Hand-over after the visit: small battery transport robot for construction sites

The customer services drainage and roadside works, and builds and repairs its own field equipment. Two people now carry concrete gutters from the truck to the trench. They want a low, flat-decked robot that takes the load, and they will bolt their own brackets to it. They need 30 a year. Build cost should stay near 12,000 dollars each.

**Load**
- 100 kg: five gutters, each 560 long, 210 wide, 185 mm high and 20 kg, strapped down.
- Each lashing point takes 1,000 N upward.
- Deck no higher than 500 mm when loading.

**Size**
- At most 1,100 mm long, 960 wide and 1,300 high in use. For the van it must go below 950 mm high, without tools.
- At most 90 kg empty.

**Ground**
- Gravel, mud and boards. With a 40 mm board under any one wheel, the others stay down.
- Always 70 mm clear underneath.
- Ramps of 12 degrees, up to 50 m long.
- Turns on the spot.

**Driving**
- 5 km/h loaded, for three hours on firm level ground.
- 48 V, to suit their chargers, and at most 1,850 W from the battery.
- Follows a worker or a painted line, or is driven by radio. Its state must show from a distance.

**Safety and handling**
- Emergency stop to ISO 13850; the button takes a 200 N blow from above.
- Holds itself on the ramp without power, yet one person can release and push it with a flat battery.
- Controls at least 750 mm up, adjustable by 150 mm.
- Rain, dust, -10 to 35 °C.

We are a general machine builder with machining, sheet metal, welding, printing and assembly in house. Suppliers cover castings, forgings, mouldings, extrusions, gears, springs, rubber, coatings and electronics.

# The design

## What the ground and the load ask

I budget 70 kg empty, but the pieces add up to about 79 kg with straps, so I size with 79. Loaded, that is 179 kg, or 1,756 N: 439 N a wheel.

- **Ramp:** 1,756 × sin 12° = 365 N, plus about 86 N of rolling drag. On tyres of 148 mm radius that is 451 × 0.148 / 4 = 17 Nm a wheel.
- **Turning on the spot:** at a friction of 0.8 a tyre slides at 351 N. With wheels 700 apart lengthwise and 770 across, the drive's share is 351 × 350 / 520 = 236 N, or 35 Nm a wheel. This sizes the motors.
- **A 40 mm board:** the wheel's weight acts 101 mm from the edge, so 439 × 0.101 = 44 Nm, briefly.

## Choosing the layout

| Question | Chosen | Loses, and why |
|---|---|---|
| Steering | Sides driven at different speeds | Steered axle: at 30° of lock the radius is still 700 / tan 30° = 1.2 m |
| Uneven ground | Two rigid axles on coil springs | Unsprung frame: a board under one wheel lifts another. Independent wheels: a linkage at every corner |
| Drive | Geared motor in each hub | Gearless: the same motor diameter would need 22 × 36 / 4.2 = 189 mm of length in a 49 mm rim. Chains: must follow the moving axles through mud |
| Frame | Bolted slotted aluminium bars | Welded steel tube: needs a jig, and new holes for each bracket the customer adds |

The deck is 660 × 740 mm. Three gutters stand across it and take 640 mm; two more hang upside down over their walls. The wheels stand outside the deck, so each spring sits directly under a side rail. The battery lies between the axles.

## Keeping four wheels on the ground

Each corner has an 8.6 N/mm spring, with 30 mm of rise and 45 mm of droop. A 40 mm board tilts one axle by 3°, and the body takes half of that. Each spring, 310 mm from the middle, then changes by 8 mm, or 70 N. Empty, and without the 35 kg of wheels and axles, a spring still carries 44 kg × 9.81 / 4 = 108 N, so no spring goes slack; the dampers' droop is the closer limit. A tapered bump stop inside the spring touches after 21 mm.

Four links locate each axle. Two lower arms run straight from the wheel carriers into the ends of the lower rails, so a knock on a wheel runs mostly along them. Two upper rods form a V that holds the axle sideways. They lie 80 mm above the arms and share the drive's reaction: 120 Nm peak / 0.08 m = 1,500 N, or 970 N along each rod. At the 7.8 mm thread relief that is 20 MPa.

## Fitting 36 Nm into a rim

The motor is 120 × 22 mm and gives 4.2 Nm. One planetary stage with a fixed carrier turns the hub: 100 / 11 = 9.1 to 1, so about 36 Nm after losses and 60 Nm peak. At 108 rpm the robot does 6 km/h.

A spring-applied 5 Nm brake on the rotor gives 45 Nm at the wheel. Four hold 1,228 N against the ramp's 365 N.

A tyre that slides straight sideways puts 351 × 0.148 = 52 Nm into the hub. Over the bearings' 75 mm spacing, with half the wheel's load, that is up to about 910 N on one bearing, within the 2.3 kN static rating of the smaller one. The shaft sees 52 + 439 × 0.057 = 77 Nm at its carrier, about 220 MPa with the keyway taken out. That calls for tempered alloy steel; fatigue at the keyway's end is to be worked out before release.

Motor and brake lie dry in a cup, shut off from the grease. A lip seal, whose housing turns inside a collar, keeps grit out.

## A mast that folds and a head that slides

Scanner, controls and lights stand on a front mast. It hinges 731 mm up, under one clamp lever. The head slides 219 mm in the mast's slot. A 200 N blow on the stop button acts 54 mm ahead of the hinge: 10.8 Nm, which needs about 2.6 kN of clamping at a friction of 0.15.

## Making 30 a year without tooling

Even 120 rims a year don't repay a die at this cost, so nothing here needs a mould or a new extrusion die.

| Pieces | Material | Process | What it asks of the shape |
|---|---|---|---|
| Rails, members, posts, axle beams, masts | 6063-T6 | Sawn stock section | Square cuts (the beams' ends slope), tapped cores |
| Deck plate, control case, battery tray | 5052-H32 | Laser, bend | 2 mm inside bends; flat lid and deck, the deck's edges rounded to 1 mm |
| Joining, link, centre and damper plates | 6061-T6 | Laser | Flat outlines |
| Gussets, carriers, arm posts, forks | 6061-T6 | Milled | Inside corners with a cutter's radius |
| Rims, covers, motor cups, collars | 6061-T6 | Turned | Bearing seat and spigot in one chucking |
| Shafts, gears, planet pins and carriers | 42CrMo4 | Turned, hobbed or milled, ground | Room for grinding at the seats |
| Rotor discs | C45 | Turned, ground | Three seats in one holding |
| Link rods, seal sleeves | Stainless 303 | Turned | Thread reliefs; ground seal track |
| Springs | Spring steel | Coiled | Closed ends |
| Head, light hinge, sensor case | PA12 | Nylon powder printing | Thin walls, bosses built in |
| Gaskets | Foam | Laser | Hard stops at the screws |
| Boards | FR4 | Etched, placed | No two plugs alike on the control board |

Motors, brakes, ring gears, tyres, bearings, dampers, ball joints, drivers, sensors and the battery are bought.

Square laser-cut edges can cut the hands that load gutters. The deck plate is therefore rounded all round after cutting, above and below, at a few minutes' work a plate.

## Power, stopping and pushing by hand

The pack is 48 V, 20 Ah, and stands at 54.6 V when full. Each driver is set to take at most 15.5 A, and the converter gives up to 120 W: 31 × 54.6 + 120 = 1,813 W before its loss. At 18 A a driver, a full pack would give 2,086 W. Down the ramp the wheels return at most 365 N × 1.67 m/s = 610 W. Two 6.8 ohm resistors take 920 W together when the pack is full, and 50 m lasts 30 s.

The stop button has two contacts. One breaks the feed of the contactor's coil, the other the return of the relay that enables the drivers and feeds the brakes. A small backup pack frees the brakes for pushing, through a key and a held button.

The scanner serves for following a worker. The line sensor hangs from the front axle, so spring travel doesn't change its reading distance.

## Leads that move with the axles

Each motor's 11-core lead leaves through the hollow shaft, runs along the beam and rises in a slack loop. Its 12 mm plug passes the 17 mm carrier bore, so a wheel comes off whole. The head's spare cable hangs in a loop and lies in the front member's slot.

The control case's six front sockets are all M12, but differ in coding or pole count, so none takes another's plug. Were they alike, a swapped lead could put the line sensor's 24 V on the inertial sensor, which takes 5 V.

## Building and servicing it

Slot nuts and members go together first, then resistors, control case, drivers and posts. Wheels are built on a bench and bolted to the axles. The lower frame carries the tray and both axles, and rises under the deck as one chassis. Dampers, fittings, deck plate and mast follow; the battery slides in last, from the left. Fuses are changed from below.

## Check against the brief

| Target | Verdict |
|---|---|
| 100 kg, five gutters | Met: 640 mm of load on a 734 mm plate; all 981 N in the middle of one side rail gives 172 Nm, about 9 MPa |
| Lashing point 1,000 N | Met: about 110 MPa in the anchor's flange, counted without its side wall, against a yield of 240 MPa |
| Deck below 500 mm | Met: 401 mm nominal, about 437 mm empty |
| 1,100 × 960 mm | Met: 996 × 866 mm |
| Height 1,300 mm | Met: about 1,155 mm, empty with the head raised |
| Folded below 950 mm | Met: about 855 mm, folded back over the deck |
| 90 kg | Met by estimate: 79 kg, 9 over my own budget |
| 40 mm board | Met loaded: 70 of 353 N a spring. Not shown empty: it takes about 7 of the dampers' last 9 mm of droop, and battery and mast leave the rear right corner less. Work out the corner loads, and fit longer dampers if these top out |
| Gravel, mud | To be tested loaded; if the 57 mm tyres sink or slip, wider ones are needed |
| 70 mm clear | Not shown: 80 mm under the screw heads at full spring travel leaves 10 mm for the tyres' squash, still to be calculated; less travel would win room |
| Ramp; spot turn | Ramp met: 17 Nm against 36 rated. Short spot turns met: 35 Nm, and heavier corners draw on the 60 Nm peak; long ones stay open, as below |
| 5 km/h | Met: 6 km/h |
| 48 V, 1,850 W | Not sure yet, with each driver set to 15.5 A: 31 A × 54.6 V + 120 W = 1,813 W on a full pack, at the cost of slower hard turns; that leaves 2% for the converter's loss and the drivers' current error, so the draw is to be measured on a full pack, and the setting lowered if it is over |
| Three hours | To be tested; 86 N × 1.39 m/s / 0.75, plus 60 W for electronics and brakes, is about 220 W, and 960 Wh suggests four |
| Following, radio, visible state | Equipment fitted; to be tested |
| Controls | Met: panel at 873 mm, 219 mm of adjustment |
| ISO 13850, 200 N blow | To be tested |
| Holding; pushing with a flat battery | Holding met: 1,228 N against 365; pushing to be tested |
| Rain, dust, temperature | To be tested |
| 12,000 dollars | Not costed; the parts list must be priced first. Served by stock sections, no moulds, bought motors and bolted joints |

Two more points stay open:
- The small sun gear carries about 254 N a mesh at rated torque on 9 mm of face, and its flank pressure is the drive's weak spot: about 800 MPa, where tempered 42CrMo4 endures some 750. The flanks need nitriding, which isn't in the model yet, or more width.
- At rated torque the motor cup may stand 84 K over the air. At 35 °C that is 119 °C, and the winding is hotter still, so long hard turning may reach the drivers' 125 °C derating. I must work out how long a turn may last, and ask the customer what they need; the cup may need a better path for its heat.

design.py (build123d, millimetres) builds the pieces and their assembly, and ends with product, the parts list, where each made piece names the folder of its shop programs. Its other words: bodies: what moves as one, the first standing still; joins: how the copies of a body hold; joints: a tree, each at 0 in the pose drawn; stops: copies that meet at the end of a range; loops: pins that close a linkage; couples: gears, screws, belts and cables; rolls: how it runs on the floor; springs: their two ends; cables: drawn only; order: each copy with the way it comes from, and how far; show: about six seconds of the product at work; along: threaded on before the wire is fixed; bends: pressed aside as the other moves; carries: the load of its use; yearly: how many are made in a year; spec: the ratings, loads, sizes and flows of such a product; drives: what moves each axis; tools: tool points with their payload. Part 1 of 5:

FILE: design.py
"""Site transport robot: a flat deck on two coil-sprung rigid axles with four geared hub motors.

It drives toward -y, and +x is its left side."""

import math
from collections import defaultdict
from functools import cache

from build123d import *


X, Y, Z = Vector(1, 0, 0), Vector(0, 1, 0), Vector(0, 0, 1)
BASE = (Align.CENTER, Align.CENTER, Align.MIN)
HUNG = (Align.CENTER, Align.CENTER, Align.MAX)

# Threads
PITCH = {2.5: 0.45, 3: 0.5, 4: 0.7, 5: 0.8, 6: 1.0, 8: 1.25, 10: 1.5}
CLEAR = {2.5: 2.9, 3: 3.4, 4: 4.5, 5: 5.5, 6: 6.6, 8: 9, 10: 10.5}
CORE = {2.5: 2.05, 3: 2.5, 4: 3.3, 5: 4.2, 6: 5, 8: 6.8, 10: 8.5}

# Foam gaskets: hard stops round the screws leave two thirds of the sheet
GASKET_SHEET, GASKET_T, STOP_D = 3, 2, 7.5

# T-slot sections, series 8: a 40 mm grid, 8.2 mm slots for M8 nuts
GRID, SECTION_R, SECTION_WALL = 40, 3, 2
HALF = GRID / 2
SLOT_MOUTH, SLOT_LIP, SLOT_WIDE, SLOT_DEEP, SLOT_WEB = 8.2, 4, 20, 12.5, 1.7
END_TAP, KEY_HOLE = 20, 6.8
NUT_LONG, NUT_NECK, NUT_DEEP, NUT_BALL, BAR_PITCH = 20, 1, 10.5, 2.5, 32

# Deck
DECK_W, DECK_L, RAIL_TOP = 660, 740, 398
RAIL_X, END_Y = DECK_W / 2 - HALF, DECK_L / 2 - HALF
RAIL_UNDER, RAIL_Z = RAIL_TOP - 2 * GRID, RAIL_TOP - GRID
UPPER_SLOT, LOWER_SLOT = RAIL_Z + HALF, RAIL_Z - HALF
CAP_T, CAP_PEG = 3, 8
RAIL_L, MEMBER_L = DECK_L - 2 * CAP_T, DECK_W - 2 * GRID
CROSS_Y = (-305, -55, 55, 305)  # cross members under the deck plate
DECK_T, DECK_INSET, DECK_EDGE = 3, 3, 1  # the edges are rounded, for the hands that load it
DECK_TOP = RAIL_TOP + DECK_T
DECK_SCREWS = [(x, y) for x in (-RAIL_X, RAIL_X) for y in (-330, -110, 110, 330)]  # flush screws
DECK_HOLE, DECK_SINK = 4.8, 9
SPARE_NUT_Y = (56, 88, 111)  # for accessories, in the left rail

# Wheels and lower frame
TYRE_R, TYRE_W, TRACK, AXLE_Y = 148, 57, 770, 350
AXLE_Z = TYRE_R
POST_Y, LOWER_Y = 120, 60
POST_L, LOWER_RAIL_L = RAIL_UNDER - AXLE_Z - HALF, 2 * POST_Y + GRID
JOINING_T, JOINING_H, JOINING_TOE = 5, 100, 20
JOINING_POST, JOINING_RAIL = 48, 12  # middles of the two slot bars, from the corner

# Brackets: leg, width, flange, side wall, inside radius, holes from the corner
GUSSET = dict(leg=80, width=36, flange=6, wall=5, radius=6.5, holes=(32, 32 + BAR_PITCH))
MAST_GUSSET = dict(leg=60, width=32, flange=6, wall=4, radius=4.5, holes=(18, 18 + BAR_PITCH))
CORNER = dict(leg=40, width=32, flange=8, wall=5, radius=4.5, holes=(HALF,))
ANCHOR = dict(leg=30, width=28, flange=5, wall=3, radius=4.5, holes=(18,))
RIB_PITCH, RIB_GROOVE, RIB_DEEP, RIB_LAND = 12, 6.5, 1.5, 7

# Axles; the carrier's and strap's x is measured from the middle of the robot
BEAM_L, BEAM_MITRE = 532, 20  # the ends slope back, so that the motor's lead has room to turn
BLOCK_IN, BLOCK_OUT, BLOCK_UNDER, TONGUE_END, TONGUE_T, TONGUE_R = 296, 328, 32, 204, 10, 4.5
BEAM_BOLTS, STRAP_SCREW_Y = (218, 246), 11
STRAP_T, STRAP_CRANK, STRAP_R = 8, (266, 280), 8.5
TENON_W, TENON_H, TENON_END, TENON_RUN, TENON_R, BOLT_HOLE = 8.1, 3.5, 252, 6, 9.5, 6.4  # tenons in the beam's slots set the wheel's toe
BLOCK_X = (BLOCK_IN + BLOCK_OUT) / 2
# Four links locate each axle. Two lower arms run straight from the wheel carriers into the lower rails' ends, so that a knock on a wheel
# only pushes on them. Two lateral rods above form a V, which shares the drive's torque and holds the axle sideways
ARM_X, ARM_BOSS_D, ARM_BOSS_H, ARM_WASHER = RAIL_X, 24, 8, (10.5, 20, 2)
BALL_H, BALL_D, BALL_NECK, SOCKET_D, SOCKET_L, SOCKET_TAP, STUD_L = 20, 18, 10, 26, 40, 23, 16
ARM_SWING, ROD_SWING = 25, 15
AXLE_POST_X, FRAME_POST_X = 27, 195
ARM_POST = dict(foot=50, column=22, high=80, thick=28, stud=17, radius=8.5, tap=20)
POST_BALL_Z = ARM_POST["high"] - HALF + BALL_H
POST_RELIEF_W, POST_RELIEF_DEEP = 18, 1.5  # across a post's back, for the tips of the sensor case's lower screws
LINK_PLATE_W, LINK_PLATE_T, LINK_BAR_X, CENTRE_PLATE_W, CENTRE_WINDOW = 304, 8, 106, 70, (84, 36)
UPRIGHT_W, UPRIGHT_T, UPRIGHT_TOP, UPRIGHT_CUT = 100, 4, 295, 8
UPRIGHT_FOOT, UPRIGHT_BACK = 108, 8  # a spacer sets the upright back, so that it rises behind the deck's end member
POST_BACK = UPRIGHT_BACK + UPRIGHT_T
ROD_D, ROD_THREAD, ROD_IN = 12, 30, 18
LOWER_ARM_L = AXLE_Y - HALF - ARM_BOSS_H - LOWER_RAIL_L / 2 - ARM_WASHER[2] - 2 * BALL_H
LATERAL_RUN = AXLE_Y - LOWER_Y - GRID - POST_BACK - 2 * ARM_POST["stud"]
ARM_ROD_L, LATERAL_ROD_L = (round(length) - 2 * (SOCKET_L - ROD_IN) for length in (LOWER_ARM_L, math.hypot(LATERAL_RUN, FRAME_POST_X - AXLE_POST_X)))

# Springs and dampers
BUMP, DROOP, AXLE_ROLL = 30, 45, 8
SPACER_D, SPACER_H = 36, 12
SEAT_D, SEAT_T, SEAT_SPIGOT, SEAT_H, SEAT_SINK, SEAT_POCKET = 42, 6, 31.5, 20, 9, 14
SPRING_WIRE, SPRING_D, SPRING_COILS, SPRING_FREE = 4.5, 41, 10, 165  # 8.6 N/mm; it still presses on both seats with the axle fully rolled
BLOCK_TOP = AXLE_Z + HALF + TONGUE_T
SPRING_FOOT = BLOCK_TOP + SPACER_H + SEAT_T
SPRING_L = RAIL_UNDER - SEAT_T - SPRING_FOOT
# A tapered bump stop inside each spring meets the lower seat with its round nose, and stiffens until the damper ends
BUFFER_GAP, BUFFER_D, BUFFER_TIP, BUFFER_NOSE, BUFFER_STUD = 21, 22, 16, 5, 30
BUFFER_L = SPRING_L - 2 * (SEAT_H - SEAT_T) - BUFFER_GAP
DAMPER_X, DAMPER_D, DAMPER_TUBE, DAMPER_ROD, DAMPER_BORE = 256, 24, 98, 8, 20
EYE_BALL, EYE_D, EYE_L, EYE_TAP, EYE_OUT, EYE_STUD = 12, 18, 22, 12, 18, 18
DAMPER_FOOT_D, DAMPER_FOOT_H, DAMPER_BOSS_D, DAMPER_BOSS_H = 21, 14, 15, 2
DAMPER_PLATE = (58, 26, 6)
BACKING_X, BACKING_T, BACKING_SCREWS = (210, 288), 3, (249, 273)

# Hub motor
RIM_SEAT_R, RIM_R, RIM_INSIDE, RIM_W, RIM_FACE, WELL_R, WELL_W = 89, 96, 21, 24.5, 16, 76, 8
SEAT_TAPER, HUMP_Z, HUMP_H, RIM_ROUND = 5, 13, 1, 2  # a tubeless rim: tapered bead seats, each behind a safety hump
COVER_R, COVER_SCREW_R, COVER_SCREWS, COVER_TAP, OUTER_FACE, INNER_FACE, DOME_TOP = 76, 71, 8, 10.5, 33, -27, 48
PILOT_R, BARREL_R, SPIGOT_END, SEAL_CORD, SEAL_W, SEAL_DEEP = 65.5, 64, 12, 1.5, 2, 1.15
VALVE_R, VALVE_FACE, VALVE_L, VALVE_ANGLE = 81, -18, 28, 157.5
TREAD_BLOCKS, TREAD_DEEP, TREAD_GAP, TYRE_RIB = 44, 3, 4, 127
# One planetary stage of 9.1 to 1, packed with 15 g of lithium grease NLGI 2; the sun's shift makes up its centre distance
MODULE, SUN_TEETH, SUN_SHIFT, PLANET_TEETH, RING_TEETH, RING_ADDENDUM, BACKLASH = 1, 11, 0.5, 44, 100, 0.8, 0.06
PLANET_R, PLANET_ANGLES = MODULE * (RING_TEETH - PLANET_TEETH) / 2, (0, 120, 240)
GEAR_IN, GEAR_OUT, TOOTH_LEAD, RING_IN, RING_OUT, RING_R, RING_SCREW_R, RING_TAP, RING_SINK = 20, 29, 0.6, 19.5, 29.5, 62.5, 56, 4.8, 4
SPIDER_IN, SPIDER_OUT, SPIDER_HUB, SPIDER_LOBE, SPIDER_BOSS = 30, 34.5, 15, 8, 12
SHAFT_D, SHAFT_BORE, SHAFT_START, SHAFT_THREAD, SHAFT_PITCH, SHAFT_SEAT = 17, 8.5, -102, 16, 1.5, -85
BORE_END, RELIEF_W, RELIEF_D, SHAFT_RECESS, MOUTH_D, MOUTH_L = -21, 3, 13.7, 22, 10.5, 8
SHAFT_PILOT, SHAFT_FLANGE, FLANGE_TOP, FLANGE_SCREW_R, DOWEL_D, DOWEL_L, DOWEL_IN = 10.5, 22, -16, 17, 4, 12, 4
KEY_W, KEY_L, KEY_Z, KEY_SUNK, KEYWAY_TO = 5, 25, -71.5, 3, 10.8  # DIN 6885 key for a 17 mm shaft
INNER_BEARING, SHOULDER, ROTOR_BEARING, SUN_BEARING, OUTER_BEARING, END_FLOAT, ROTOR_FLOAT = -41, -29, -10, 10, 36.5, 0.7, 0.3
LEAD_D, LEAD_SLOT, LEAD_SLOT_L, LEAD_SLOT_Z, SLOT_FLOOR, SLEEVE_WALL = 7.5, 7, 7.5, -24.2, -2, 0.3
# Motor and brake lie dry in a cup that the end shield shuts off from the gears; its heat crosses narrow gaps to the rim and the inner cover.
# With 103 W at the rated torque the cup stands 71 to 84 K over the air
BARREL_GAP, BACK_GAP = 0.35, 0.5
CUP_R, CUP_BACK, CUP_FLOOR, CUP_MOUTH, CUP_LEDGE, SHIELD_IN, SHIELD_OUT, SHIELD_SCREW_Z = BARREL_R - BARREL_GAP, SHOULDER + BACK_GAP, -23, 61, 58.5, 11, 18.5, 14.5
GROOVE_W, GROOVE_DEEP, GROOVE_END = 12, 2.8, 50
STATOR_R, STATOR_BORE, STATOR_IN, STATOR_OUT, STATOR_TEETH, COIL_OVER, STATOR_KEYWAY = 60, 49, -15, 7, 24, 3, 1.8
ROTOR_IN, ROTOR_REGISTER, ROTOR_YOKE, ROTOR_POLES, AIR_GAP = -17, 43, 45.5, 20, 0.5
DISC_IN, DISC_OUT, DISC_HUB, DISC_HOLE, DISC_HOLE_R, SUN_START, SUN_COLLAR = 5, 9, 15, 22, 29, -2, 4.7
HUB_FLATS, FLATS_END = 28, -2  # they drive the brake disc
BRAKE_R, BRAKE_BORE, BRAKE_H, BRAKE_SCREW_R, BRAKE_ANGLES = 42, 23.5, 20, 38.5, (60, 180, 300)
HALL_FACE, HALL_R, HALL_BORE, HALL_SCREW_R, HALL_ARC, HALL_ANGLE, BOARD_T = -18.9, 58, 42.7, 54.5, 88, 60, 1.6
HALL_PLUG_R, HALL_PLUG_ANGLE, HALL_PLUG_H = 50.3, -8, 2  # a flat socket under the board, so that nothing stands toward the coils
# The inner cover's nose holds a lip seal and turns inside the collar, which keeps stones off it; a membrane vent lets the hub breathe
LIP_SEAL, NOSE_R, NOSE_GAP, COVER_LIP, COVER_FLAT = (25, 35, 5), 20.5, 1, 1, -39
NOSE_END = INNER_BEARING - COVER_LIP - LIP_SEAL[2]
VENT_R, VENT_ANGLE, VENT_L, VENT_H = 42, 270, 7, 5
COLLAR_D, COLLAR_IN, COLLAR_OUT, COLLAR_FLOOR, COLLAR_BOLT_Z = 50, BLOCK_OUT - TRACK / 2, -44, NOSE_END - NOSE_GAP, -52.5
SHAFT_WASHER = (17, 30.7, 3.4)
BEARINGS = {"6203": (17, 40, 12, 24.4), "6001": (12, 28, 8, 17.1), "6802": (15, 24, 5, 17.9), "608": (8, 22, 7, 12.5)}  # two rubber seals; clearance C3, in the covers C4
PIN_Z, PIN_HOLE = GEAR_OUT - BEARINGS["608"][2], 7.97
# Radii of the bearings' seats. The ring that turns is pressed and the ring that stands slides, so nothing is pressed through the balls
SHAFT_FIT = {name: sizes[0] / 2 - 0.004 for name, sizes in BEARINGS.items()}  # g5
HOUSING_FIT = {name: sizes[1] / 2 - 0.006 for name, sizes in BEARINGS.items()}  # M6, in steel
COVER_FIT = {name: round(0.9992 * sizes[1] / 2, 3) for name, sizes in BEARINGS.items()}  # in aluminium: tight up to 88 C
SUN_FIT, SHIELD_FIT = BEARINGS["608"][0] / 2 + 0.004, BEARINGS["608"][1] / 2 + 0.005  # k5 and H6

# Mast
MAST_Y, MAST_FOOT, PIVOT_Z, MAST_TOP, MAST_CAP_T = -DECK_L / 2 - HALF, 360, 731, 1036, 2
FORK_H, FORK_BASE, LUG_R, LUG_OUT, LUG_IN, PIVOT_HOLE, BUSH_D = 32, 11.5, 20, 12, 7, 8.2, 16
LOWER_MAST_L, UPPER_MAST_L = PIVOT_Z - FORK_H - MAST_FOOT, MAST_TOP - MAST_CAP_T - PIVOT_Z - FORK_H
MAST_FRONT = MAST_Y - HALF
SHELF_Z, SHELF_W, SHELF_L, SHELF_T, SHELF_R = 472, 72, 76, 10, 26
SCANNER_OUT, SCANNER_W, SCANNER_SCREW = 34, 50, (20, 12)
HEAD_Z = PIVOT_Z + FORK_H + MAST_GUSSET["leg"]
HEAD_W, HEAD_D, HEAD_R, HEAD_WALL, HEAD_BASE_H, HEAD_LID_H = 140, 66, 6, 3, 20, 20
HEAD_OUT, HEAD_PLATE, HEAD_BOSS = HEAD_D / 2 + 1, (126, 62, 8), 12
HEAD_SCREWS = [(x, y) for x in (-56, 56) for y in (-23, 23)]
HEAD_GLAND, BUTTON_X, STOP_X = (-42, -4), (-38, -12, 14), 45
TOWER_X, TOWER_PIVOT, TOWER_BASE, TOWER_D, TOWER_BODY, TOWER_TIER = 78, 822, 850, 40, 53, 40
KNUCKLE_D, KNUCKLE_W, NECK_D, NECK_W, NECK_IN, TOWER_SWING = 32, 16, 20, 24, 14, 90
PEG_R, PEG_ANGLE, PEG_H, PEG_STARTS, KNUCKLE_SINK = (7, 13), 60, 6, (0, 180), 6
FOOT_D, FOOT_T, FOOT_DROP, FOOT_SCREW, POLE_BACK, POLE_BEND = 40, 6, 8, 14, 4, 16
PLUG_Z, PLUG_SCREW_Z = 378, 396

# Units on the front
ANCHOR_X = 143
RECEIVER_X, RECEIVER, RECEIVER_BOLT_X, RECEIVER_PLATE_T = -218, (22, 34, 70), -183, 4
SENSOR_Z, SENSOR_W, SENSOR_H, SENSOR_D, SENSOR_WALL, SENSOR_SLOPE, SENSOR_TAB = 239, 50, 84, 62, 2.5, 26, 4
SENSOR_BLEND, SENSOR_LUG, SENSOR_LUG_PITCH = 3.5, (4, 8, 13), 66
SENSOR_SCREWS = [(x, y) for x in (-18, 18) for y in (-49, 49)]
INERTIAL, INERTIAL_SCREWS = (36, 46, 16), [(-13, -10), (13, 24)]  # inertial sensor in the grey case
GUIDE_W, GUIDE_H, GUIDE_SINK, GUIDE_SCREWS = 150, 12, 3, [(-60, -11), (60, -11)]
GUIDE_WINDOW = (100, 16)

# Battery
BATTERY_X, BATTERY_W, BATTERY_H, BATTERY_HEAD, DOCK_L = (-5, 272), 150, 76, 52, 36
TRAY_X, TRAY_T, TRAY_W, TRAY_H, TRAY_LIP, BEND_R = (-45, 266), 2, 156, 24, 12, 2
# The tray's mouth: a ramp and two flared tabs, and lips that start on a slant
FLARE_X, FLARE_L, FLARE_ANGLE, RAMP_W, TAB_H, LIP_LEAD = 272, 16, 12, 60, 12, (14, 4)
GROOVE_H, GROOVE_EASE, GROOVE_MOUTH, NOSE_L, NOSE_RISE = 3.6, 1.5, 10, 20, 2  # the pack's grooves are eased for the lips' bends, and open out at its nose
TRAY_SCREWS = [(x, y) for x in (60, 250) for y in (-LOWER_Y, LOWER_Y)]
DOCK_SCREWS = [(BATTERY_X[0] - DOCK_L / 2, y) for y in (-25, 25)]
BOLT, BOLT_IN, BOLT_LIFT, BOLT_BEVEL = (7.6, 12, 13.5), 4, 5, (6, 4.2)  # the lock's bolt springs into the lower rail's slot, and the key lifts it
CHARGE_SOCKET, CHARGE_D, DOCK_CAP_Z, DOCK_CAP_D = (-38, 24), 24, 36, 19

# Control case and drivers
CASE_W, CASE_D, CASE_H, CASE_T, CASE_FLANGE, CASE_END_IN, CASE_SCREW_X = 380, 164, 70, 2, 55, 3, 176
CASE_Y, CASE_SCREW_Y = (CROSS_Y[0] + CROSS_Y[1]) / 2, (CROSS_Y[1] - CROSS_Y[0]) / 2
CASE_Z = RAIL_Z - CASE_H
LID_D, LID_T, CLINCH_D, SEALING_T = 206, 3, 5.4, 1
LID_SCREWS = [(x, y) for x in (-165, -55, 55, 165) for y in (-95, 95)]
CASE_SCREWS = [(x, y) for x in (-CASE_SCREW_X, CASE_SCREW_X) for y in (-CASE_SCREW_Y, CASE_SCREW_Y)]
GLAND_H = 45
FRONT_SOCKETS, PLUG_L = {"receiver": -154, "sensor": -124, "scanner": -94, "head": 64, "tower": 94, "guide": 124}, 30
REAR_GLANDS = {"bus": (-36, 12), "rear driver": (40, 16), "front driver": (94, 16), "battery": (138, 16)}
# In the rear wall, within reach from the right side: each fitting's x, its thread, and its nut
REAR_FITTINGS = {"Release switch": (-164, 16, "Stop button nut"), "Antenna": (-130, 6, "Antenna nut"), "Service socket": (-100, 12, "Gland nut M12")}
SWITCH_IN, FITTING_IN, WHIP_D, WHIP_L = 24, 16, 9, 100
# Each unit: its place on the floor, its size, and half the spacing of its two screws
CASE_UNITS = {"Computer": ((-126, 22), (106, 86, 36), (42, 32)), "Converter": ((108, -36), (74, 56, 26), (28, 18)),
              "Contactor": ((88, 22), (44, 36, 34), (15, 10)), "Fuse block": ((166, 16), (26, 76, 20), (0, 30)),
              "Backup pack": ((-126, -48), (96, 44, 36), (40, 14))}
FUSE_WINDOW = (18, 40, 4)  # the fuses are changed from below, under a rubber cap
BOARD_AT, BOARD, BOARD_R, STANDOFF_H, STANDOFF_D = (-4, -4), (110, 90), 3, 8, 4.2
BOARD_HOLES = [(x, y) for x in (-50, 50) for y in (-40, 40)]
# Each header: its place on the board, and its height
HEADERS = {"receiver": (-39, -36, 6), "sensor": (-26, -36, 6), "head": (-3, -36, 7), "tower": (16, -36, 7), "guide": (34.5, -36, 7),
           "backup": (-50, -25.5, 11), "release": (-50, -13, 11),
           "computer": (-39, 36, 7), "bus": (-21, 36, 11), "coil": (4, 36, 7), "precharge": (18, 36, 7), "supply": (34, 36, 11)}
# P-clips: inside radius, and how far the ring stands from the screw
CABLE_CLIP, LEAD_CLIP, CLIP_T = (8, 16), (3.8, 11), 1.5
LEAD_X, AXLE_CLIP_X, REAR_CLIP_Y, SLOT_CLIP_L = 209, 195, 276, 24
BEAM_CLIPS, MAST_CLIPS, FRONT_CLIPS, TIE_MOUNT = (-45, 20, 85), (470, 550, 630), (28,), (12, 351)
DRIVER, DRIVER_X, DRIVER_SOCKET_X, DRIVER_PLATE_T = (150, 97, 31), 95, 45, 3
DRIVER_SCREWS = [(x, y) for x in (-66, 66) for y in (-30, 30)]
# A braking resistor for each driver lies inside a side rail, which takes its heat
RESISTOR, RESISTOR_TAB, RESISTOR_SCREW, RESISTOR_Y = (190, 40, 20), (215, 30, 1.5), 101, 180

# The load: gutters of the JIS U-150 section under two ratchet straps
GUTTER_W, GUTTER_H, GUTTER_L, GUTTER_IN, GUTTER_FLOOR, GUTTER_CUT, GUTTER_R = 210, 185, 560, 150, 35, 25, 30
GUTTER_X, GUTTER_Y, GUTTER_PITCH = 22, -45, 215
HOOK_WIRE, HOOK_BEND, HOOK_EYE, HOOK_H = 7, 9, 10, 66
WEBBING_W, WEBBING_T, RATCHET_Y = 25, 1.5, -172


# ---------------------------------------------------------------- shared features

def polar(radius, degrees):
    return radius * math.cos(math.radians(degrees)), radius * math.sin(math.radians(degrees))


def at(point, z=Z, x=None):
    """A place whose z axis, and x axis if given, point those ways."""
    return Plane(Vector(point), x_dir=x, z_dir=z).location


def broken(corners):
    """A lathe profile (r, z) in which each corner with a third number is chamfered by that much."""
    points = []
    for k, corner in enumerate(corners):
        here = Vector(corner[:2])
        if len(corner) == 2:
            points.append(here)
        else:
            points += [here + (Vector(corners[(k + step) % len(corners)][:2]) - here).normalized() * corner[2] for step in (-1, 1)]
    return [(round(p.X, 3), round(p.Y, 3)) for p in points]


def half_section(points):
    with BuildSketch(Plane.XZ) as sketch:
        Polygon(*points, align=None)
    return sketch.sketch


def plain_turned(points):
    with BuildPart() as part:
        revolve(half_section(points), Axis.Z)
    return part.part


def drilled(d, depth, thread=0, thread_depth=0):
    """The room of a blind hole from z = 0 down, with the drill's point and its thread at the major diameter."""
    mouth = [(thread / 2, 0), (thread / 2, -thread_depth), (d / 2, -thread_depth)] if thread else [(d / 2, 0)]
    return plain_turned([(0, 0), *mouth, (d / 2, -depth), (0, -depth - 0.3 * d)])


def drill_depth(size, thread_depth):
    return thread_depth + 2 * PITCH[size]


def tapped(size, depth):
    return drilled(CORE[size], drill_depth(size, depth), size, depth)


def thread(male, d, start, end, pitch=None):
    return {"male": male, "d": d, "pitch": pitch or PITCH[d], "from": list(start), "to": list(end)}


def gear_outline(teeth, shift=0, inside=False):
    """Involute teeth, one of them on +x; for a ring, the outline of its tooth spaces."""
    pitch_r = MODULE * teeth / 2
    base = pitch_r * math.cos(math.radians(20))
    low, high = (pitch_r + MODULE * (shift + reach) for reach in ((-RING_ADDENDUM, 1.25) if inside else (-1.25, 1)))
    thick = MODULE * (math.pi / 2 + 2 * shift * math.tan(math.radians(20))) + (BACKLASH if inside else -BACKLASH)

    def half_angle(r):
        roll, at_pitch = math.acos(min(base / r, 1)), math.radians(20)
        return math.degrees(thick / (2 * pitch_r) + math.tan(at_pitch) - at_pitch - math.tan(roll) + roll)

    start = max(low, base)
    radii = (start, (start + high) / 2, high)
    edges = []
    for k in range(teeth):
        middle = 360 * k / teeth
        rising, falling = ([polar(r, middle + side * half_angle(r)) for r in radii] for side in (-1, 1))
        edges += [Edge.make_three_point_arc(*rising), Edge.make_line(rising[-1], falling[-1]), Edge.make_three_point_arc(*falling[::-1])]
        following = middle + 360 / teeth - half_angle(start)
        root = [polar(low, middle + half_angle(start)), polar(low, following)]
        if start > low:
            root = [falling[0], *root, polar(start, following)]
        edges += [Edge.make_line(a, b) for a, b in zip(root, root[1:])]
    return Face(Wire(edges))


# ---------------------------------------------------------------- T-slot members

@cache
def t_slot_section(cells):
    """A 40 x 40 or 40 x 80 section; y is the long way."""
    floor, lip, edge = HALF - SLOT_DEEP, HALF - SLOT_LIP, SLOT_WIDE / 2
    side = [(SLOT_MOUTH / 2, HALF + 1), (SLOT_MOUTH / 2, lip), (edge, lip), (edge, edge + SLOT_WEB), (floor - SLOT_WEB, floor)]
    slot = [(-u, v) for u, v in side] + side[::-1]
    void, reach = HALF - edge - 2 * SECTION_WALL, HALF * (cells - 1)
    cores = sorted({-reach, reach})
    with BuildSketch() as sketch:
        RectangleRounded(GRID, GRID * cells, SECTION_R)
        mouths = [Location((0, reach), 0), Location((0, -reach), 180), *(Location((0, y), turn) for y in cores for turn in (90, 270))]
        with Locations(*mouths):
            Polygon(*slot, align=None, mode=Mode.SUBTRACT)
        with Locations(*[(0, y) for y in cores]):
            Circle(CORE[8] / 2, mode=Mode.SUBTRACT)
        with GridLocations(GRID - 2 * SECTION_WALL - void, GRID * cells - 2 * SECTION_WALL - void, 2, 2):
            Rectangle(void, void, mode=Mode.SUBTRACT)
        if cells == 2:
            waist = edge - SECTION_WALL
            quarter = [(HALF - SECTION_WALL, waist), (HALF - SLOT_WEB - waist, waist), (floor - SLOT_WEB, SLOT_DEEP)]
            upper = quarter + [(-u, v) for u, v in quarter[::-1]]
            Polygon(*upper, *[(-u, -v) for u, v in upper], align=None, mode=Mode.SUBTRACT)
    return sketch.sketch


def member(cells, length, taps=(), tap=8, cross_holes=(), cross_d=KEY_HOLE, mitre=0):
    """A sawn length along z. taps: (y, z) of cores tapped at an end; cross_holes: (y, z) of holes along x; mitre: shortens its -y side."""
    with BuildPart() as part:
        extrude(t_slot_section(cells), length)
        for z, out in ((0, -1), (length, 1)) if mitre else ():
            split(bisect_by=Plane((0, HALF, z), z_dir=(Z * out).rotate(Axis.X, out * mitre)), keep=Keep.BOTTOM)
        for y, z in taps:
            with Locations(at((0, y, z), Z if z else -Z)):
                add(tapped(tap, END_TAP), mode=Mode.SUBTRACT)
        for y, z in cross_holes:
            with Locations(at((0, y, z), X)):
                Cylinder(cross_d / 2, GRID, mode=Mode.SUBTRACT)
    return part.part


# The joint screws' heads lie in the rails' slots, and a key reaches each through a hole in the slot
SIDE_RAIL = dict(cells=2, length=RAIL_L, cross_holes=[(HALF, RAIL_L / 2 + y) for y in CROSS_Y] + [(h, RAIL_L / 2 + y) for y in (-END_Y, END_Y) for h in (-HALF, HALF)])
END_MEMBER = dict(cells=2, length=MEMBER_L, taps=[(y, z) for y in (-HALF, HALF) for z in (0, MEMBER_L)])
CROSS_MEMBER = dict(cells=1, length=MEMBER_L, taps=[(0, 0), (0, MEMBER_L)])
POST = dict(cells=1, length=POST_L)
LOWER_RAIL = dict(cells=1, length=LOWER_RAIL_L, taps=[(0, 0), (0, LOWER_RAIL_L)], tap=10, cross_holes=[(0, LOWER_RAIL_L / 2 + y) for y in (-LOWER_Y, LOWER_Y)])
AXLE_BEAM = dict(cells=1, length=BEAM_L, cross_holes=[(0, BEAM_L / 2 + side * x) for side in (-1, 1) for x in BEAM_BOLTS], cross_d=CLEAR[6], mitre=BEAM_MITRE)
LOWER_MAST = dict(cells=1, length=LOWER_MAST_L, taps=[(0, LOWER_MAST_L)])
UPPER_MAST = dict(cells=1, length=UPPER_MAST_L, taps=[(0, 0)])


@cache
def make_side_rail():
    return member(**SIDE_RAIL)


@cache
def make_end_member():
    return member(**END_MEMBER)


@cache
def make_cross_member():
    return member(**CROSS_MEMBER)


@cache
def make_post():
    return member(**POST)


@cache
def make_lower_rail():
    return member(**LOWER_RAIL)


@cache
def make_axle_beam():
    return member(**AXLE_BEAM)


@cache
def make_lower_mast():
    return member(**LOWER_MAST)


@cache
def make_upper_mast():
    return member(**UPPER_MAST)


# ---------------------------------------------------------------- plates and sheet metal

def plate(outline, thickness, holes):
    """A flat piece on z = 0. holes: {diameter: [(x, y), ...]}."""
    with BuildPart() as part:
        extrude(outline, thickness, dir=Z)
        for d, spots in holes.items():
            with Locations(*spots):
                Hole(d / 2)
    return part.part


def rounded_outline(corners, radius):
    with BuildSketch() as sketch:
        Polygon(*corners, align=None)
        fillet(sketch.vertices(), radius)
    return sketch.sketch


def rounded_rectangle(x0, y0, x1, y1, radius):
    return rounded_outline([(x0, y0), (x1, y0), (x1, y1), (x0, y1)], radius)


def pair(middle):
    """The two screws of a slot bar."""
    return middle - BAR_PITCH / 2, middle + BAR_PITCH / 2


@cache
def make_deck_plate():
    with BuildPart() as part:
        with BuildSketch():
            RectangleRounded(DECK_W - 2 * DECK_INSET, DECK_L - 2 * DECK_INSET, 4)
        extrude(amount=DECK_T)
        for level in (0, -1):
            fillet(part.edges().group_by(Axis.Z)[level], DECK_EDGE)
        with Locations(*[(x, y, DECK_T) for x, y in DECK_SCREWS]):
            CounterSinkHole(DECK_HOLE / 2, DECK_SINK / 2, counter_sink_angle=90)
    return part.part


@cache
def make_joining_plate():
    toe, top = -HALF - JOINING_TOE, JOINING_H - HALF
    outline = rounded_outline([(HALF, -HALF), (HALF, top), (-HALF, top), (-HALF, HALF), (toe, HALF), (toe, -HALF)], 5)
    return plate(outline, JOINING_T, {CLEAR[8]: [(0, y) for y in pair(JOINING_POST)] + [(x, 0) for x in pair(-JOINING_RAIL)]})


LINK_BOLTS = [(x, 0) for side in (-1, 1) for x in pair(side * LINK_BAR_X)]
POST_BOLTS = [(x, 0) for side in (-1, 1) for x in pair(side * AXLE_POST_X)]
POST_FOOT = HALF + ARM_POST["thick"] / 2  # from a member's middle to the screw under a post that stands against it


@cache
def make_link_plate():
    """Lies under an axle beam, whose middle is y = 0. It reaches back under both posts and holds their feet"""
    half = [(LINK_PLATE_W / 2, -HALF), (LINK_PLATE_W / 2, HALF), (LINK_BAR_X, HALF), (UPRIGHT_FOOT / 2, HALF + POST_BACK + ARM_POST["thick"])]
    outline = rounded_outline(half + [(-x, y) for x, y in half[::-1]], 5)
    return plate(outline, LINK_PLATE_T, {CLEAR[8]: LINK_BOLTS, CLEAR[10]: [(side * AXLE_POST_X, POST_BACK + POST_FOOT) for side in (-1, 1)], 4: GUIDE_SCREWS})


@cache
def make_centre_plate():
    """Holds the feet of a front and a rear post, and ties the two lower cross members so that the drive's torque can't twist them"""
    w, reach = CENTRE_PLATE_W / 2, LOWER_Y + HALF + ARM_POST["thick"]
    holes = {CLEAR[8]: [(x, end * LOWER_Y) for end in (-1, 1) for x in pair(0)], CLEAR[10]: [(0, end * (LOWER_Y + POST_FOOT)) for end in (-1, 1)]}
    return plate(rounded_rectangle(-w, -reach, w, reach, 10) - SlotOverall(*CENTRE_WINDOW, rotation=90), LINK_PLATE_T, holes)


UPRIGHT_TAPS = [(x, SENSOR_Z - AXLE_Z + y) for x, y in SENSOR_SCREWS]
UPRIGHT_HOLES = [(-x, SENSOR_Z - AXLE_Z + y) for x, y in INERTIAL_SCREWS]


@cache
def make_upright():
    """Stands behind the axle beam, whose middle is y = 0."""
    w, foot, top = UPRIGHT_W / 2, UPRIGHT_FOOT / 2, UPRIGHT_TOP - AXLE_Z
    half = [(foot, -HALF), (foot, HALF / 2), (w, HALF), (w, top - UPRIGHT_CUT), (w - UPRIGHT_CUT, top)]
    outline = rounded_outline(half + [(-x, y) for x, y in half[::-1]], 2)
    return plate(outline, UPRIGHT_T, {CLEAR[8]: POST_BOLTS, 4: UPRIGHT_TAPS, CLEAR[3]: UPRIGHT_HOLES})


@cache
def make_upright_spacer():
    h = HALF - SECTION_R + 1
    return plate(rounded_rectangle(-UPRIGHT_FOOT / 2 - 2, -h, UPRIGHT_FOOT / 2 + 2, h, 5), UPRIGHT_BACK, {CLEAR[8]: POST_BOLTS})


@cache
def make_damper_plate():
    w, h, t = DAMPER_PLATE
    return plate(rounded_rectangle(-w / 2, -h / 2, w / 2, h / 2, 7), t, {CLEAR[8]: [(x, 0) for x in pair(0)]})


@cache
def make_backing_plate():
    """Ties the upper damper bolts to both slots of the end member, whose middle is y = 0."""
    outline = rounded_rectangle(BACKING_X[0], 2 - GRID, BACKING_X[1], GRID - 2, 2)
    cut = rounded_rectangle(BACKING_X[0] - 10, 0, BACKING_SCREWS[0] - 14, GRID + 10, 2)
    holes = [(x, HALF) for x in BACKING_SCREWS] + [(x, -HALF) for x in pair(DAMPER_X - BAR_PITCH / 2)]
    return plate(outline - cut, BACKING_T, {CLEAR[8]: holes})


RECEIVER_SCREWS = [(RECEIVER_X + x, HALF) for x in (-5, 5)]


@cache
def make_receiver_plate():
    left, inner, right = RECEIVER_X - RECEIVER[0] / 2 - 2, RECEIVER_BOLT_X - 14, RECEIVER_BOLT_X + 14
    outline = rounded_outline([(inner, 2 - GRID), (right, 2 - GRID), (right, GRID - 2), (left, GRID - 2), (left, 2), (inner, 2)], 2)
    return plate(outline, RECEIVER_PLATE_T, {CLEAR[8]: [(RECEIVER_BOLT_X, y) for y in (-HALF, HALF)], CLEAR[3]: RECEIVER_SCREWS})


GUSSET_TAPS = [(0, -y) for y in MAST_GUSSET["holes"]]
SCANNER_SCREWS = [(x * SCANNER_SCREW[0], y * SCANNER_SCREW[1]) for x in (-1, 1) for y in (-1, 1)]
SHELF_HOLES = [(x, y - SCANNER_OUT) for x, y in SCANNER_SCREWS]


@cache
def make_shelf():
    """The scanner's shelf; y = 0 is the mast's front face."""
    with BuildSketch() as sketch:
        with Locations((0, -SHELF_L / 2)):
            Rectangle(SHELF_W, SHELF_L)
        fillet(sketch.vertices().group_by(Axis.Y)[0], SHELF_R)
        fillet(sketch.vertices().group_by(Axis.Y)[-1], 4)
    return plate(sketch.sketch, SHELF_T, {8: GUSSET_TAPS, CLEAR[3]: SHELF_HOLES})


HEAD_PLATE_GLAND = (HEAD_GLAND[0], HEAD_GLAND[1] - HEAD_OUT)
HEAD_PLATE_HOLES = [(x, y - HEAD_OUT) for x, y in HEAD_SCREWS]


@cache
def make_head_plate():
    """y = 0 is the mast's front face."""
    w, d, t = HEAD_PLATE
    outline = rounded_rectangle(-w / 2, -HEAD_OUT - d / 2, w / 2, -HEAD_OUT + d / 2, 4)
    return plate(outline, t, {8: GUSSET_TAPS, 19: [HEAD_PLATE_GLAND], CLEAR[4]: HEAD_PLATE_HOLES})


def centred_rectangle(width, depth):
    return rounded_rectangle(-width / 2, -depth / 2, width / 2, depth / 2, 3)


def gasket(outline, screws):
    """As cut from the sheet; z = 0 is the face that it lies on when squeezed."""
    return plate(Pos(0, 0, (GASKET_T - GASKET_SHEET) / 2) * outline, GASKET_SHEET, {STOP_D + 0.5: screws})


@cache
def make_case_lid():
    """Lifts out between the cross members once the deck plate is off."""
    return plate(centred_rectangle(CASE_W, LID_D), LID_T, {CLEAR[4]: LID_SCREWS})


@cache
def make_case_gasket():
    return gasket(centred_rectangle(CASE_W, LID_D) - centred_rectangle(CASE_W - 20, CASE_D), LID_SCREWS)


REAR_CLIPS = [(x - DRIVER_X - LEAD_CLIP[1], -CASE_Y - REAR_CLIP_Y) for x in (-DRIVER_SOCKET_X, DRIVER_SOCKET_X)]


@cache
def make_driver_plate():
    fixings = [(side * DRIVER_X + x, y) for side in (-1, 1) for x, y in DRIVER_SCREWS]
    return plate(centred_rectangle(CASE_W, CASE_D + 2 * CASE_FLANGE), DRIVER_PLATE_T, {CLEAR[8]: CASE_SCREWS, CLEAR[4]: fixings, CLINCH_D: REAR_CLIPS})


def folded_section(plane, corners, bends):
    """A sheet's section from its sharp corners; bends: {corner's index: radius}."""
    with BuildSketch(plane) as sketch:
        Polygon(*corners, align=None)
        for k, radius in bends.items():
            fillet(sketch.vertices().sort_by_distance(corners[k])[0], radius)
    return sketch.sketch


def unit_screws(name):
    (x, y), _, (dx, dy) = CASE_UNITS[name]
    return [(x - dx, y - dy), (x + dx, y + dy)]


CASE_FLOOR_HOLES = {CLEAR[4]: [p for name in CASE_UNITS for p in unit_screws(name)], STANDOFF_D: [(BOARD_AT[0] + x, BOARD_AT[1] + y) for x, y in BOARD_HOLES]}
CASE_GLANDS = [(x, -1, 12) for x in FRONT_SOCKETS.values()] + [(x, 1, d) for x, d in REAR_GLANDS.values()]
CASE_WALL_HOLES = CASE_GLANDS + [(x, 1, d) for x, d, _ in REAR_FITTINGS.values()]
CASE_FLANGE_HOLES = {CLEAR[8]: CASE_SCREWS, CLINCH_D: LID_SCREWS}


def half_hat(plane):
    d, h, t, bend = CASE_D / 2, CASE_H, CASE_T, BEND_R + CASE_T
    corners = [(0, 0), (d, 0), (d, h - t), (d + CASE_FLANGE, h - t), (d + CASE_FLANGE, h), (d - t, h), (d - t, t), (0, t)]
    return folded_section(plane, corners, {1: bend, 2: BEND_R, 5: bend, 6: BEND_R})


@cache
def make_control_case():
    """A folded trough; its flanges carry the lid and hang under two cross members."""
    with BuildPart() as part:
        extrude(half_hat(Plane.YZ), CASE_W / 2, both=True)
        mirror(about=Plane.XZ)
        for height, holes in ((0, CASE_FLOOR_HOLES), (CASE_H, CASE_FLANGE_HOLES)):
            for size, spots in holes.items():
                with Locations(*[(x, y, height) for x, y in spots]):
                    Hole(size / 2, CASE_T)
        for x, side, size in CASE_WALL_HOLES:
            with Locations(at((x, side * CASE_D / 2, GLAND_H), Y)):
                Cylinder(size / 2 + 0.2, 3 * CASE_T, mode=Mode.SUBTRACT)
        with BuildSketch(), Locations(CASE_UNITS["Fuse block"][0]):
            RectangleRounded(*FUSE_WINDOW)
        extrude(amount=CASE_T, mode=Mode.SUBTRACT)
    return part.part


@cache
def make_case_end():
    """Closes the trough with a TIG weld all round; its ears fill the flanges' bends."""
    with BuildSketch() as sketch:
        with Locations((0, CASE_T)):
            Rectangle(CASE_D / 2 - CASE_T, CASE_H - CASE_T, align=(Align.MIN, Align.MIN))
        with Locations((0, CASE_H)):
            Rectangle(CASE_D / 2, 2 * CASE_T, align=(Align.MIN, Align.MAX))
        add(half_hat(Plane.XY), mode=Mode.SUBTRACT)
        mirror(about=Plane.YZ)
    return plate(sketch.sketch, CASE_T, {})


TRAY_HOLES = TRAY_SCREWS + DOCK_SCREWS


def flare(plane):
    """A tab's section at the tray's mouth; y = 0 is the face toward the pack, from which it bends away."""
    knee, along, back = Vector(FLARE_X, 0), Vector(polar(FLARE_L, -FLARE_ANGLE)), Vector(polar(TRAY_T, -90 - FLARE_ANGLE))
    inside = knee + Vector(-TRAY_T * math.tan(math.radians(FLARE_ANGLE / 2)), -TRAY_T)
    return folded_section(plane, [(TRAY_X[1], -TRAY_T), inside, knee + along + back, knee + along, knee, (TRAY_X[1], 0)], {1: BEND_R, 4: BEND_R + TRAY_T})


@cache
def make_battery_tray():
    """A channel whose lips run in the battery's side grooves"""
    w, h, t, bend, (run, slant) = TRAY_W / 2, TRAY_H, TRAY_T, BEND_R + TRAY_T, LIP_LEAD
    half = [(0, 0), (w, 0), (w, h), (w - TRAY_LIP, h), (w - TRAY_LIP, h - t), (w - t, h - t), (w - t, t), (0, t)]
    with BuildPart() as part:
        extrude(folded_section(Plane.YZ.offset(TRAY_X[0]), half, {1: bend, 2: bend, 5: BEND_R, 6: BEND_R}), TRAY_X[1] - TRAY_X[0], dir=X)
        extrude(flare(Plane((0, w - t, h / 2), x_dir=X, z_dir=-Z)), TAB_H / 2, both=True)
        with BuildSketch(Plane.XY.offset(h)), Locations((TRAY_X[1], w - TRAY_LIP)):
            Polygon((-run, 0), (0, 0), (0, slant), align=None)
        extrude(amount=-t, mode=Mode.SUBTRACT)
        mirror(about=Plane.XZ)
        extrude(flare(Plane((0, 0, t), x_dir=X, z_dir=-Y)), RAMP_W / 2, both=True)
        with Locations(*TRAY_HOLES):
            Hole(CLEAR[4] / 2, t)
    return part.part


# ---------------------------------------------------------------- milled pieces

def bracket_outline(leg, flange, **_):
    return rounded_outline([(0, 0), (leg, 0), (leg, flange), (flange, leg), (0, leg)], 1)


def bracket_pocket(leg, flange, radius, **_):
    far = 2 * leg
    return folded_section(Plane.XY, [(flange, flange), (far, flange), (far, far), (flange, far)], {0: radius})


def rib_grooves(leg, flange, **_):
    """The ends of the grooves between the ribs, which run square to the sloping edge."""
    outer = (leg + flange) / math.sqrt(2) - RIB_LAND
    across, along = Vector(1, -1).normalized(), Vector(1, 1).normalized()
    offsets = [k * RIB_PITCH for k in range(-2, 3)]
    return [(across * u + along * (abs(u) + RIB_LAND * math.sqrt(2)), across * u + along * outer) for u in offsets]


def bracket(size, ribbed=False):
    """Two flanges along x and y, tied by one side wall at -z."""
    with BuildPart() as part:
        extrude(bracket_outline(**size), size["width"] / 2, both=True)
        extrude(Pos(0, 0, size["wall"] - size["width"] / 2) * bracket_pocket(**size), size["width"], dir=Z, mode=Mode.SUBTRACT)
        with Locations(*[at(along * reach, way) for reach in size["holes"] for along, way in ((X, -Y), (Y, -X))]):
            Hole(CLEAR[8] / 2, size["flange"] + 1)
        if ribbed:
            with BuildSketch(Plane.XY.offset(-size["width"] / 2)):
                for start, end in rib_grooves(**size):
                    SlotCenterPoint((start + end) / 2, end, RIB_GROOVE)
            extrude(amount=RIB_DEEP, mode=Mode.SUBTRACT)
    return part.part


@cache
def make_gusset():
    return bracket(GUSSET, ribbed=True)


@cache
def make_mast_gusset():
    return bracket(MAST_GUSSET)


@cache
def make_corner_bracket():
    return bracket(CORNER)


@cache
def make_anchor():
    return bracket(ANCHOR)


def tenon_corners(side):
    """A tenon's outline on the beam's top (1) or underside (-1), from its run-out to the tip."""
    return [(TENON_END + TENON_RUN, side * HALF), (TENON_END, side * (HALF - TENON_H)), (TONGUE_END, side * (HALF - TENON_H))]


def tenon_flanks():
    """What is cut away on both sides of a tenon."""
    with BuildPart() as part:
        with Locations((TONGUE_END, 0, 0)), GridLocations(1, TENON_W + HALF, 1, 2):
            Box(TENON_END + 2 * TENON_RUN - TONGUE_END, HALF, GRID, align=(Align.MIN, Align.CENTER, Align.CENTER))
    return part.part


def carrier_outline(inside=TONGUE_R):
    top = HALF + TONGUE_T
    corners = [(BLOCK_IN, HALF), *tenon_corners(1), (TONGUE_END, top), (BLOCK_OUT, top), (BLOCK_OUT, -BLOCK_UNDER), (BLOCK_IN, -BLOCK_UNDER)]
    return folded_section(Plane.XZ, corners, {0: inside, 1: TENON_R, 2: 1, 3: 1, 4: 2, 5: 1, 6: 1, 7: 1})


CARRIER_TAPS = [((RAIL_X, 0, HALF + TONGUE_T), Z, 8, 14), *(((BLOCK_X, y, -BLOCK_UNDER), -Z, 6, 14) for y in (-STRAP_SCREW_Y, STRAP_SCREW_Y))]

def wheel_carrier(back):
    """The block that holds a wheel's shaft, with a tongue over the beam; the wheel's axis is the x axis. back: the side in y of the lower arm's boss."""
    with BuildPart() as part:
        extrude(carrier_outline(), HALF, both=True)
        add(tenon_flanks(), mode=Mode.SUBTRACT)
        with Locations(at((ARM_X, 0, 0), Y * back)):
            Cylinder(ARM_BOSS_D / 2, HALF + ARM_BOSS_H, align=BASE)
            Cylinder(5, HALF + ARM_BOSS_H, align=BASE, mode=Mode.SUBTRACT)
        with Locations(*[(x, 0, HALF + TONGUE_T) for x in BEAM_BOLTS]):
            Hole(BOLT_HOLE / 2)
        with Locations(at((BLOCK_OUT, 0, 0), X)):
            CounterSinkHole(SHAFT_D / 2, SHAFT_D / 2 + 0.5, BLOCK_OUT - BLOCK_IN, 90)
        with Locations((BLOCK_X, 0, 0)):
            Box(BLOCK_OUT - BLOCK_IN, KEY_W, KEYWAY_TO, align=HUNG, mode=Mode.SUBTRACT)
        for point, way, size, depth in CARRIER_TAPS:
            with Locations(at(point, way)):
                add(tapped(size, depth), mode=Mode.SUBTRACT)
    return part.part


@cache
def make_wheel_carrier():
    """Front left and rear right."""
    return wheel_carrier(1)


@cache
def make_mirrored_carrier():
    """Front right and rear left."""
    return wheel_carrier(-1)


def carrier_strap_outline():
    (near, far), slant = STRAP_CRANK, STRAP_T / 2
    top = [(BLOCK_OUT, -BLOCK_UNDER), (far + slant, -BLOCK_UNDER), (near + slant, -HALF), *tenon_corners(-1)]
    under = [(TONGUE_END, -HALF - STRAP_T), (near, -HALF - STRAP_T), (far, -BLOCK_UNDER - STRAP_T), (BLOCK_OUT, -BLOCK_UNDER - STRAP_T)]
    return folded_section(Plane.XZ, top + under, {0: 1, 1: STRAP_R, 2: STRAP_R, 3: TENON_R, 4: 1, 5: 1, 6: 1, 7: STRAP_R, 8: STRAP_R, 9: 1})


STRAP_HOLES = [(x, 0, -HALF - STRAP_T) for x in BEAM_BOLTS] + [(BLOCK_X, y, -BLOCK_UNDER - STRAP_T) for y in (-STRAP_SCREW_Y, STRAP_SCREW_Y)]


@cache
def make_carrier_strap():
    """The cranked tie from the block's foot to the beam's underside."""
    with BuildPart() as part:
        extrude(carrier_strap_outline(), HALF, both=True)
        add(tenon_flanks(), mode=Mode.SUBTRACT)
        with Locations(*STRAP_HOLES):
            Hole(BOLT_HOLE / 2)
    return part.part


def arm_post_outline():
    foot, column, top, r = ARM_POST["foot"] / 2, ARM_POST["column"] / 2, ARM_POST["high"] - HALF, ARM_POST["radius"]
    corners = [(-foot, -HALF), (foot, -HALF), (foot, HALF), (column, HALF), (column, top), (-column, top), (-column, HALF), (-foot, HALF)]
    return folded_section(Plane.XY, corners, {0: 1, 1: 1, 2: 5, 3: r, 4: 1, 5: 1, 6: r, 7: 5})


POST_RELIEF_Y = min(y for _, y in UPRIGHT_TAPS)
ARM_POST_TAPS = [((0, ARM_POST["high"] - HALF, ARM_POST["stud"]), Y), ((0, -HALF, POST_FOOT - HALF), -Y)]


@cache
def make_arm_post():
    """Carries a ball of a lateral rod. Its back, z = 0, is screwed to a member whose middle is y = 0, and its foot to the plate under that member."""
    with BuildPart() as part:
        extrude(arm_post_outline(), ARM_POST["thick"], dir=Z)
        with Locations((0, POST_RELIEF_Y)):
            Box(ARM_POST["foot"], POST_RELIEF_W, POST_RELIEF_DEEP, align=BASE, mode=Mode.SUBTRACT)
        with Locations(*[(x, 0) for x in pair(0)]):
            Hole(CLEAR[8] / 2)
        with Locations(*[at(point, out) for point, out in ARM_POST_TAPS]):
            add(tapped(10, ARM_POST["tap"]), mode=Mode.SUBTRACT)
    return part.part


def fork_outline():
    with BuildSketch(Plane.YZ) as sketch:
        Circle(LUG_R)
        Rectangle(2 * LUG_R, FORK_H, align=(Align.CENTER, Align.MAX))
    return sketch.sketch


def fork(gaps):
    """Half of the mast's pivot, about the x axis; gaps: from and to in x, where the lugs are cut away."""
    with BuildPart() as part:
        extrude(fork_outline(), HALF, both=True)
        for start, end in gaps:
            with Locations(((start + end) / 2, 0, FORK_BASE - FORK_H)):
                Box(end - start, GRID, 2 * GRID, align=BASE, mode=Mode.SUBTRACT)
        with Locations((0, 0, FORK_BASE - FORK_H)):
            Hole(CLEAR[8] / 2, FORK_BASE)
    return part.part


OUTER_GAPS = [(-LUG_OUT, LUG_OUT)]
INNER_GAPS = [(-HALF, -LUG_OUT + 0.02), (-LUG_IN, LUG_IN), (LUG_OUT - 0.02, HALF)]


@cache
def make_outer_fork():
    """The clamp lever's stud passes the right lug and screws into the left one."""
    with BuildPart() as part:
        add(fork(OUTER_GAPS))
        with Locations(at((0, 0, 0), -X)):
            Cylinder(PIVOT_HOLE / 2, HALF, align=BASE, mode=Mode.SUBTRACT)
            Cylinder(4, HALF, align=HUNG, mode=Mode.SUBTRACT)
    return part.part


@cache
def make_inner_fork():
    with BuildPart() as part:
        add(fork(INNER_GAPS))
        with Locations(at((0, 0, 0), X)):
            Cylinder(PIVOT_HOLE / 2, GRID, mode=Mode.SUBTRACT)
    return part.part


def spider_outline():
    with BuildSketch() as sketch:
        with PolarLocations(PLANET_R, len(PLANET_ANGLES)):
            Circle(SPIDER_LOBE)
        make_hull()
    return sketch.sketch


STUB_END, STUB_SHOULDER, STUB_LEAD = OUTER_BEARING + BEARINGS["6001"][2], OUTER_BEARING - END_FLOAT, 0.6
PLANET_SPOTS = [polar(PLANET_R, angle) for angle in PLANET_ANGLES]


@cache
def make_planet_carrier():
    """Stands still on the three planet pins; the wheel's outer bearing floats on its stub."""
    with BuildPart() as part:
        extrude(Pos(0, 0, SPIDER_IN) * spider_outline(), SPIDER_OUT - SPIDER_IN, dir=Z)
        revolve(half_section(broken([(0, SPIDER_OUT), (SPIDER_HUB / 2, SPIDER_OUT), (SPIDER_HUB / 2, STUB_SHOULDER), (SHAFT_FIT["6001"], STUB_SHOULDER),
                                     (SHAFT_FIT["6001"], STUB_END, STUB_LEAD), (0, STUB_END)])), Axis.Z)
        with Locations(*[(x, y, GEAR_OUT) for x, y in PLANET_SPOTS]):
            Cylinder(SPIDER_BOSS / 2, SPIDER_IN - GEAR_OUT, align=BASE)
            Hole(PIN_HOLE / 2)
    return part.part


# ---------------------------------------------------------------- turned pieces

def both_sides(half):
    return half + [(r, -z, *rest) for r, z, *rest in half[::-1]]


TOE_R = RIM_SEAT_R - (RIM_INSIDE - HUMP_Z) * math.tan(math.radians(SEAT_TAPER))
RIM_BED = both_sides([(RIM_R, RIM_W - 1), (RIM_R, RIM_INSIDE), (RIM_SEAT_R, RIM_INSIDE), (TOE_R, HUMP_Z), (TOE_R + HUMP_H, HUMP_Z - 2 * HUMP_H), (TOE_R + HUMP_H, WELL_W), (WELL_R, WELL_W)])
RIM_PROFILE = broken(both_sides([
    (RIM_R, RIM_W, 1), (88, RIM_W), (85, -VALVE_FACE), (COVER_R + 1, -VALVE_FACE), (COVER_R + 0.5, RIM_FACE), (PILOT_R + SEAL_W, RIM_FACE),
    (PILOT_R + SEAL_W, RIM_FACE - SEAL_DEEP), (PILOT_R, RIM_FACE - SEAL_DEEP, 0.3), (PILOT_R, SPIGOT_END - 0.5), (BARREL_R, SPIGOT_END - 0.5, 0.5)]))
COVER_HOLES = [polar(COVER_SCREW_R, 360 * k / COVER_SCREWS) for k in range(COVER_SCREWS)]


@cache
def make_rim():
    with BuildPart() as part:
        revolve(half_section(RIM_PROFILE), Axis.Z)
        with BuildSketch(Plane.XZ):
            with BuildLine():
                FilletPolyline(*RIM_BED, radius=RIM_ROUND)
                Polyline(RIM_BED[-1], (RIM_R + 1, 0), RIM_BED[0])
            make_face()
        revolve(axis=Axis.Z, mode=Mode.SUBTRACT)
        with Locations(*[at((x, y, side * RIM_FACE), Z * side) for x, y in COVER_HOLES for side in (-1, 1)]):
            add(tapped(4, COVER_TAP), mode=Mode.SUBTRACT)
        with Locations((*polar(VALVE_R, VALVE_ANGLE), VALVE_FACE)):
            Cylinder(3, -VALVE_FACE - WELL_W, align=BASE, mode=Mode.SUBTRACT)
    return part.part


def cover_edge(side):
    """From a cover's rim over its seat and spigot to its bore."""
    return [(r, side * z, *rest) for r, z, *rest in ((COVER_R, RIM_FACE, 0.3), (PILOT_R - 0.02, RIM_FACE), (PILOT_R - 0.02, SPIGOT_END, 0.5), (BARREL_R, SPIGOT_END))]


COVER_INSIDE, RING_WALL = SPIDER_OUT + 1.5, 52.5
OUTER_COVER_PROFILE = broken([
    (0, DOME_TOP), (20, DOME_TOP), (23, 45), (41, 44), (44, 43), (65, OUTER_FACE), (COVER_R, OUTER_FACE, 1), *cover_edge(1),
    (BARREL_R, RING_IN), (RING_R + 0.01, RING_IN, 0.5), (RING_R + 0.01, RING_OUT), (RING_WALL, RING_OUT), (RING_WALL, COVER_INSIDE - 1.5), (RING_WALL - 3, COVER_INSIDE),
    (COVER_FIT["6001"], COVER_INSIDE, 0.5), (COVER_FIT["6001"], STUB_END), (SHAFT_RECESS / 2, STUB_END), (SHAFT_RECESS / 2, STUB_END + 1), (0, STUB_END + 1)])
SEAL_SEAT, CUP_SLOPE = LIP_SEAL[1] / 2 - 0.02, 55
INNER_COVER_PROFILE = broken([
    (SEAL_SEAT, NOSE_END, 0.5), (NOSE_R, NOSE_END, 0.5), (NOSE_R, COLLAR_OUT + NOSE_GAP), (35, COLLAR_OUT + NOSE_GAP, 1), (35, COVER_FLAT), (48, COVER_FLAT), (65.5, INNER_FACE),
    (COVER_R, INNER_FACE, 1), *cover_edge(-1), (BARREL_R, CUP_FLOOR - BACK_GAP), (CUP_SLOPE, CUP_BACK - BACK_GAP), (COVER_FIT["6203"], SHOULDER, 0.5), (COVER_FIT["6203"], INNER_BEARING),
    (16, INNER_BEARING), (16, INNER_BEARING - COVER_LIP), (SEAL_SEAT, INNER_BEARING - COVER_LIP)])
# The dowels are coiled spring pins in drilled holes. They are driven once the screws are tight and give to the holes' scatter, so the register or the pilot alone centres
RING_SCREWS, RING_DOWELS = ([polar(RING_SCREW_R, start + angle) for angle in PLANET_ANGLES] for start in (0, 60))
VENT = polar(VENT_R, VENT_ANGLE)


def cover(profile):
    with BuildPart() as part:
        revolve(half_section(profile), Axis.Z)
        with Locations(*COVER_HOLES):
            Hole(CLEAR[4] / 2)
    return part.part
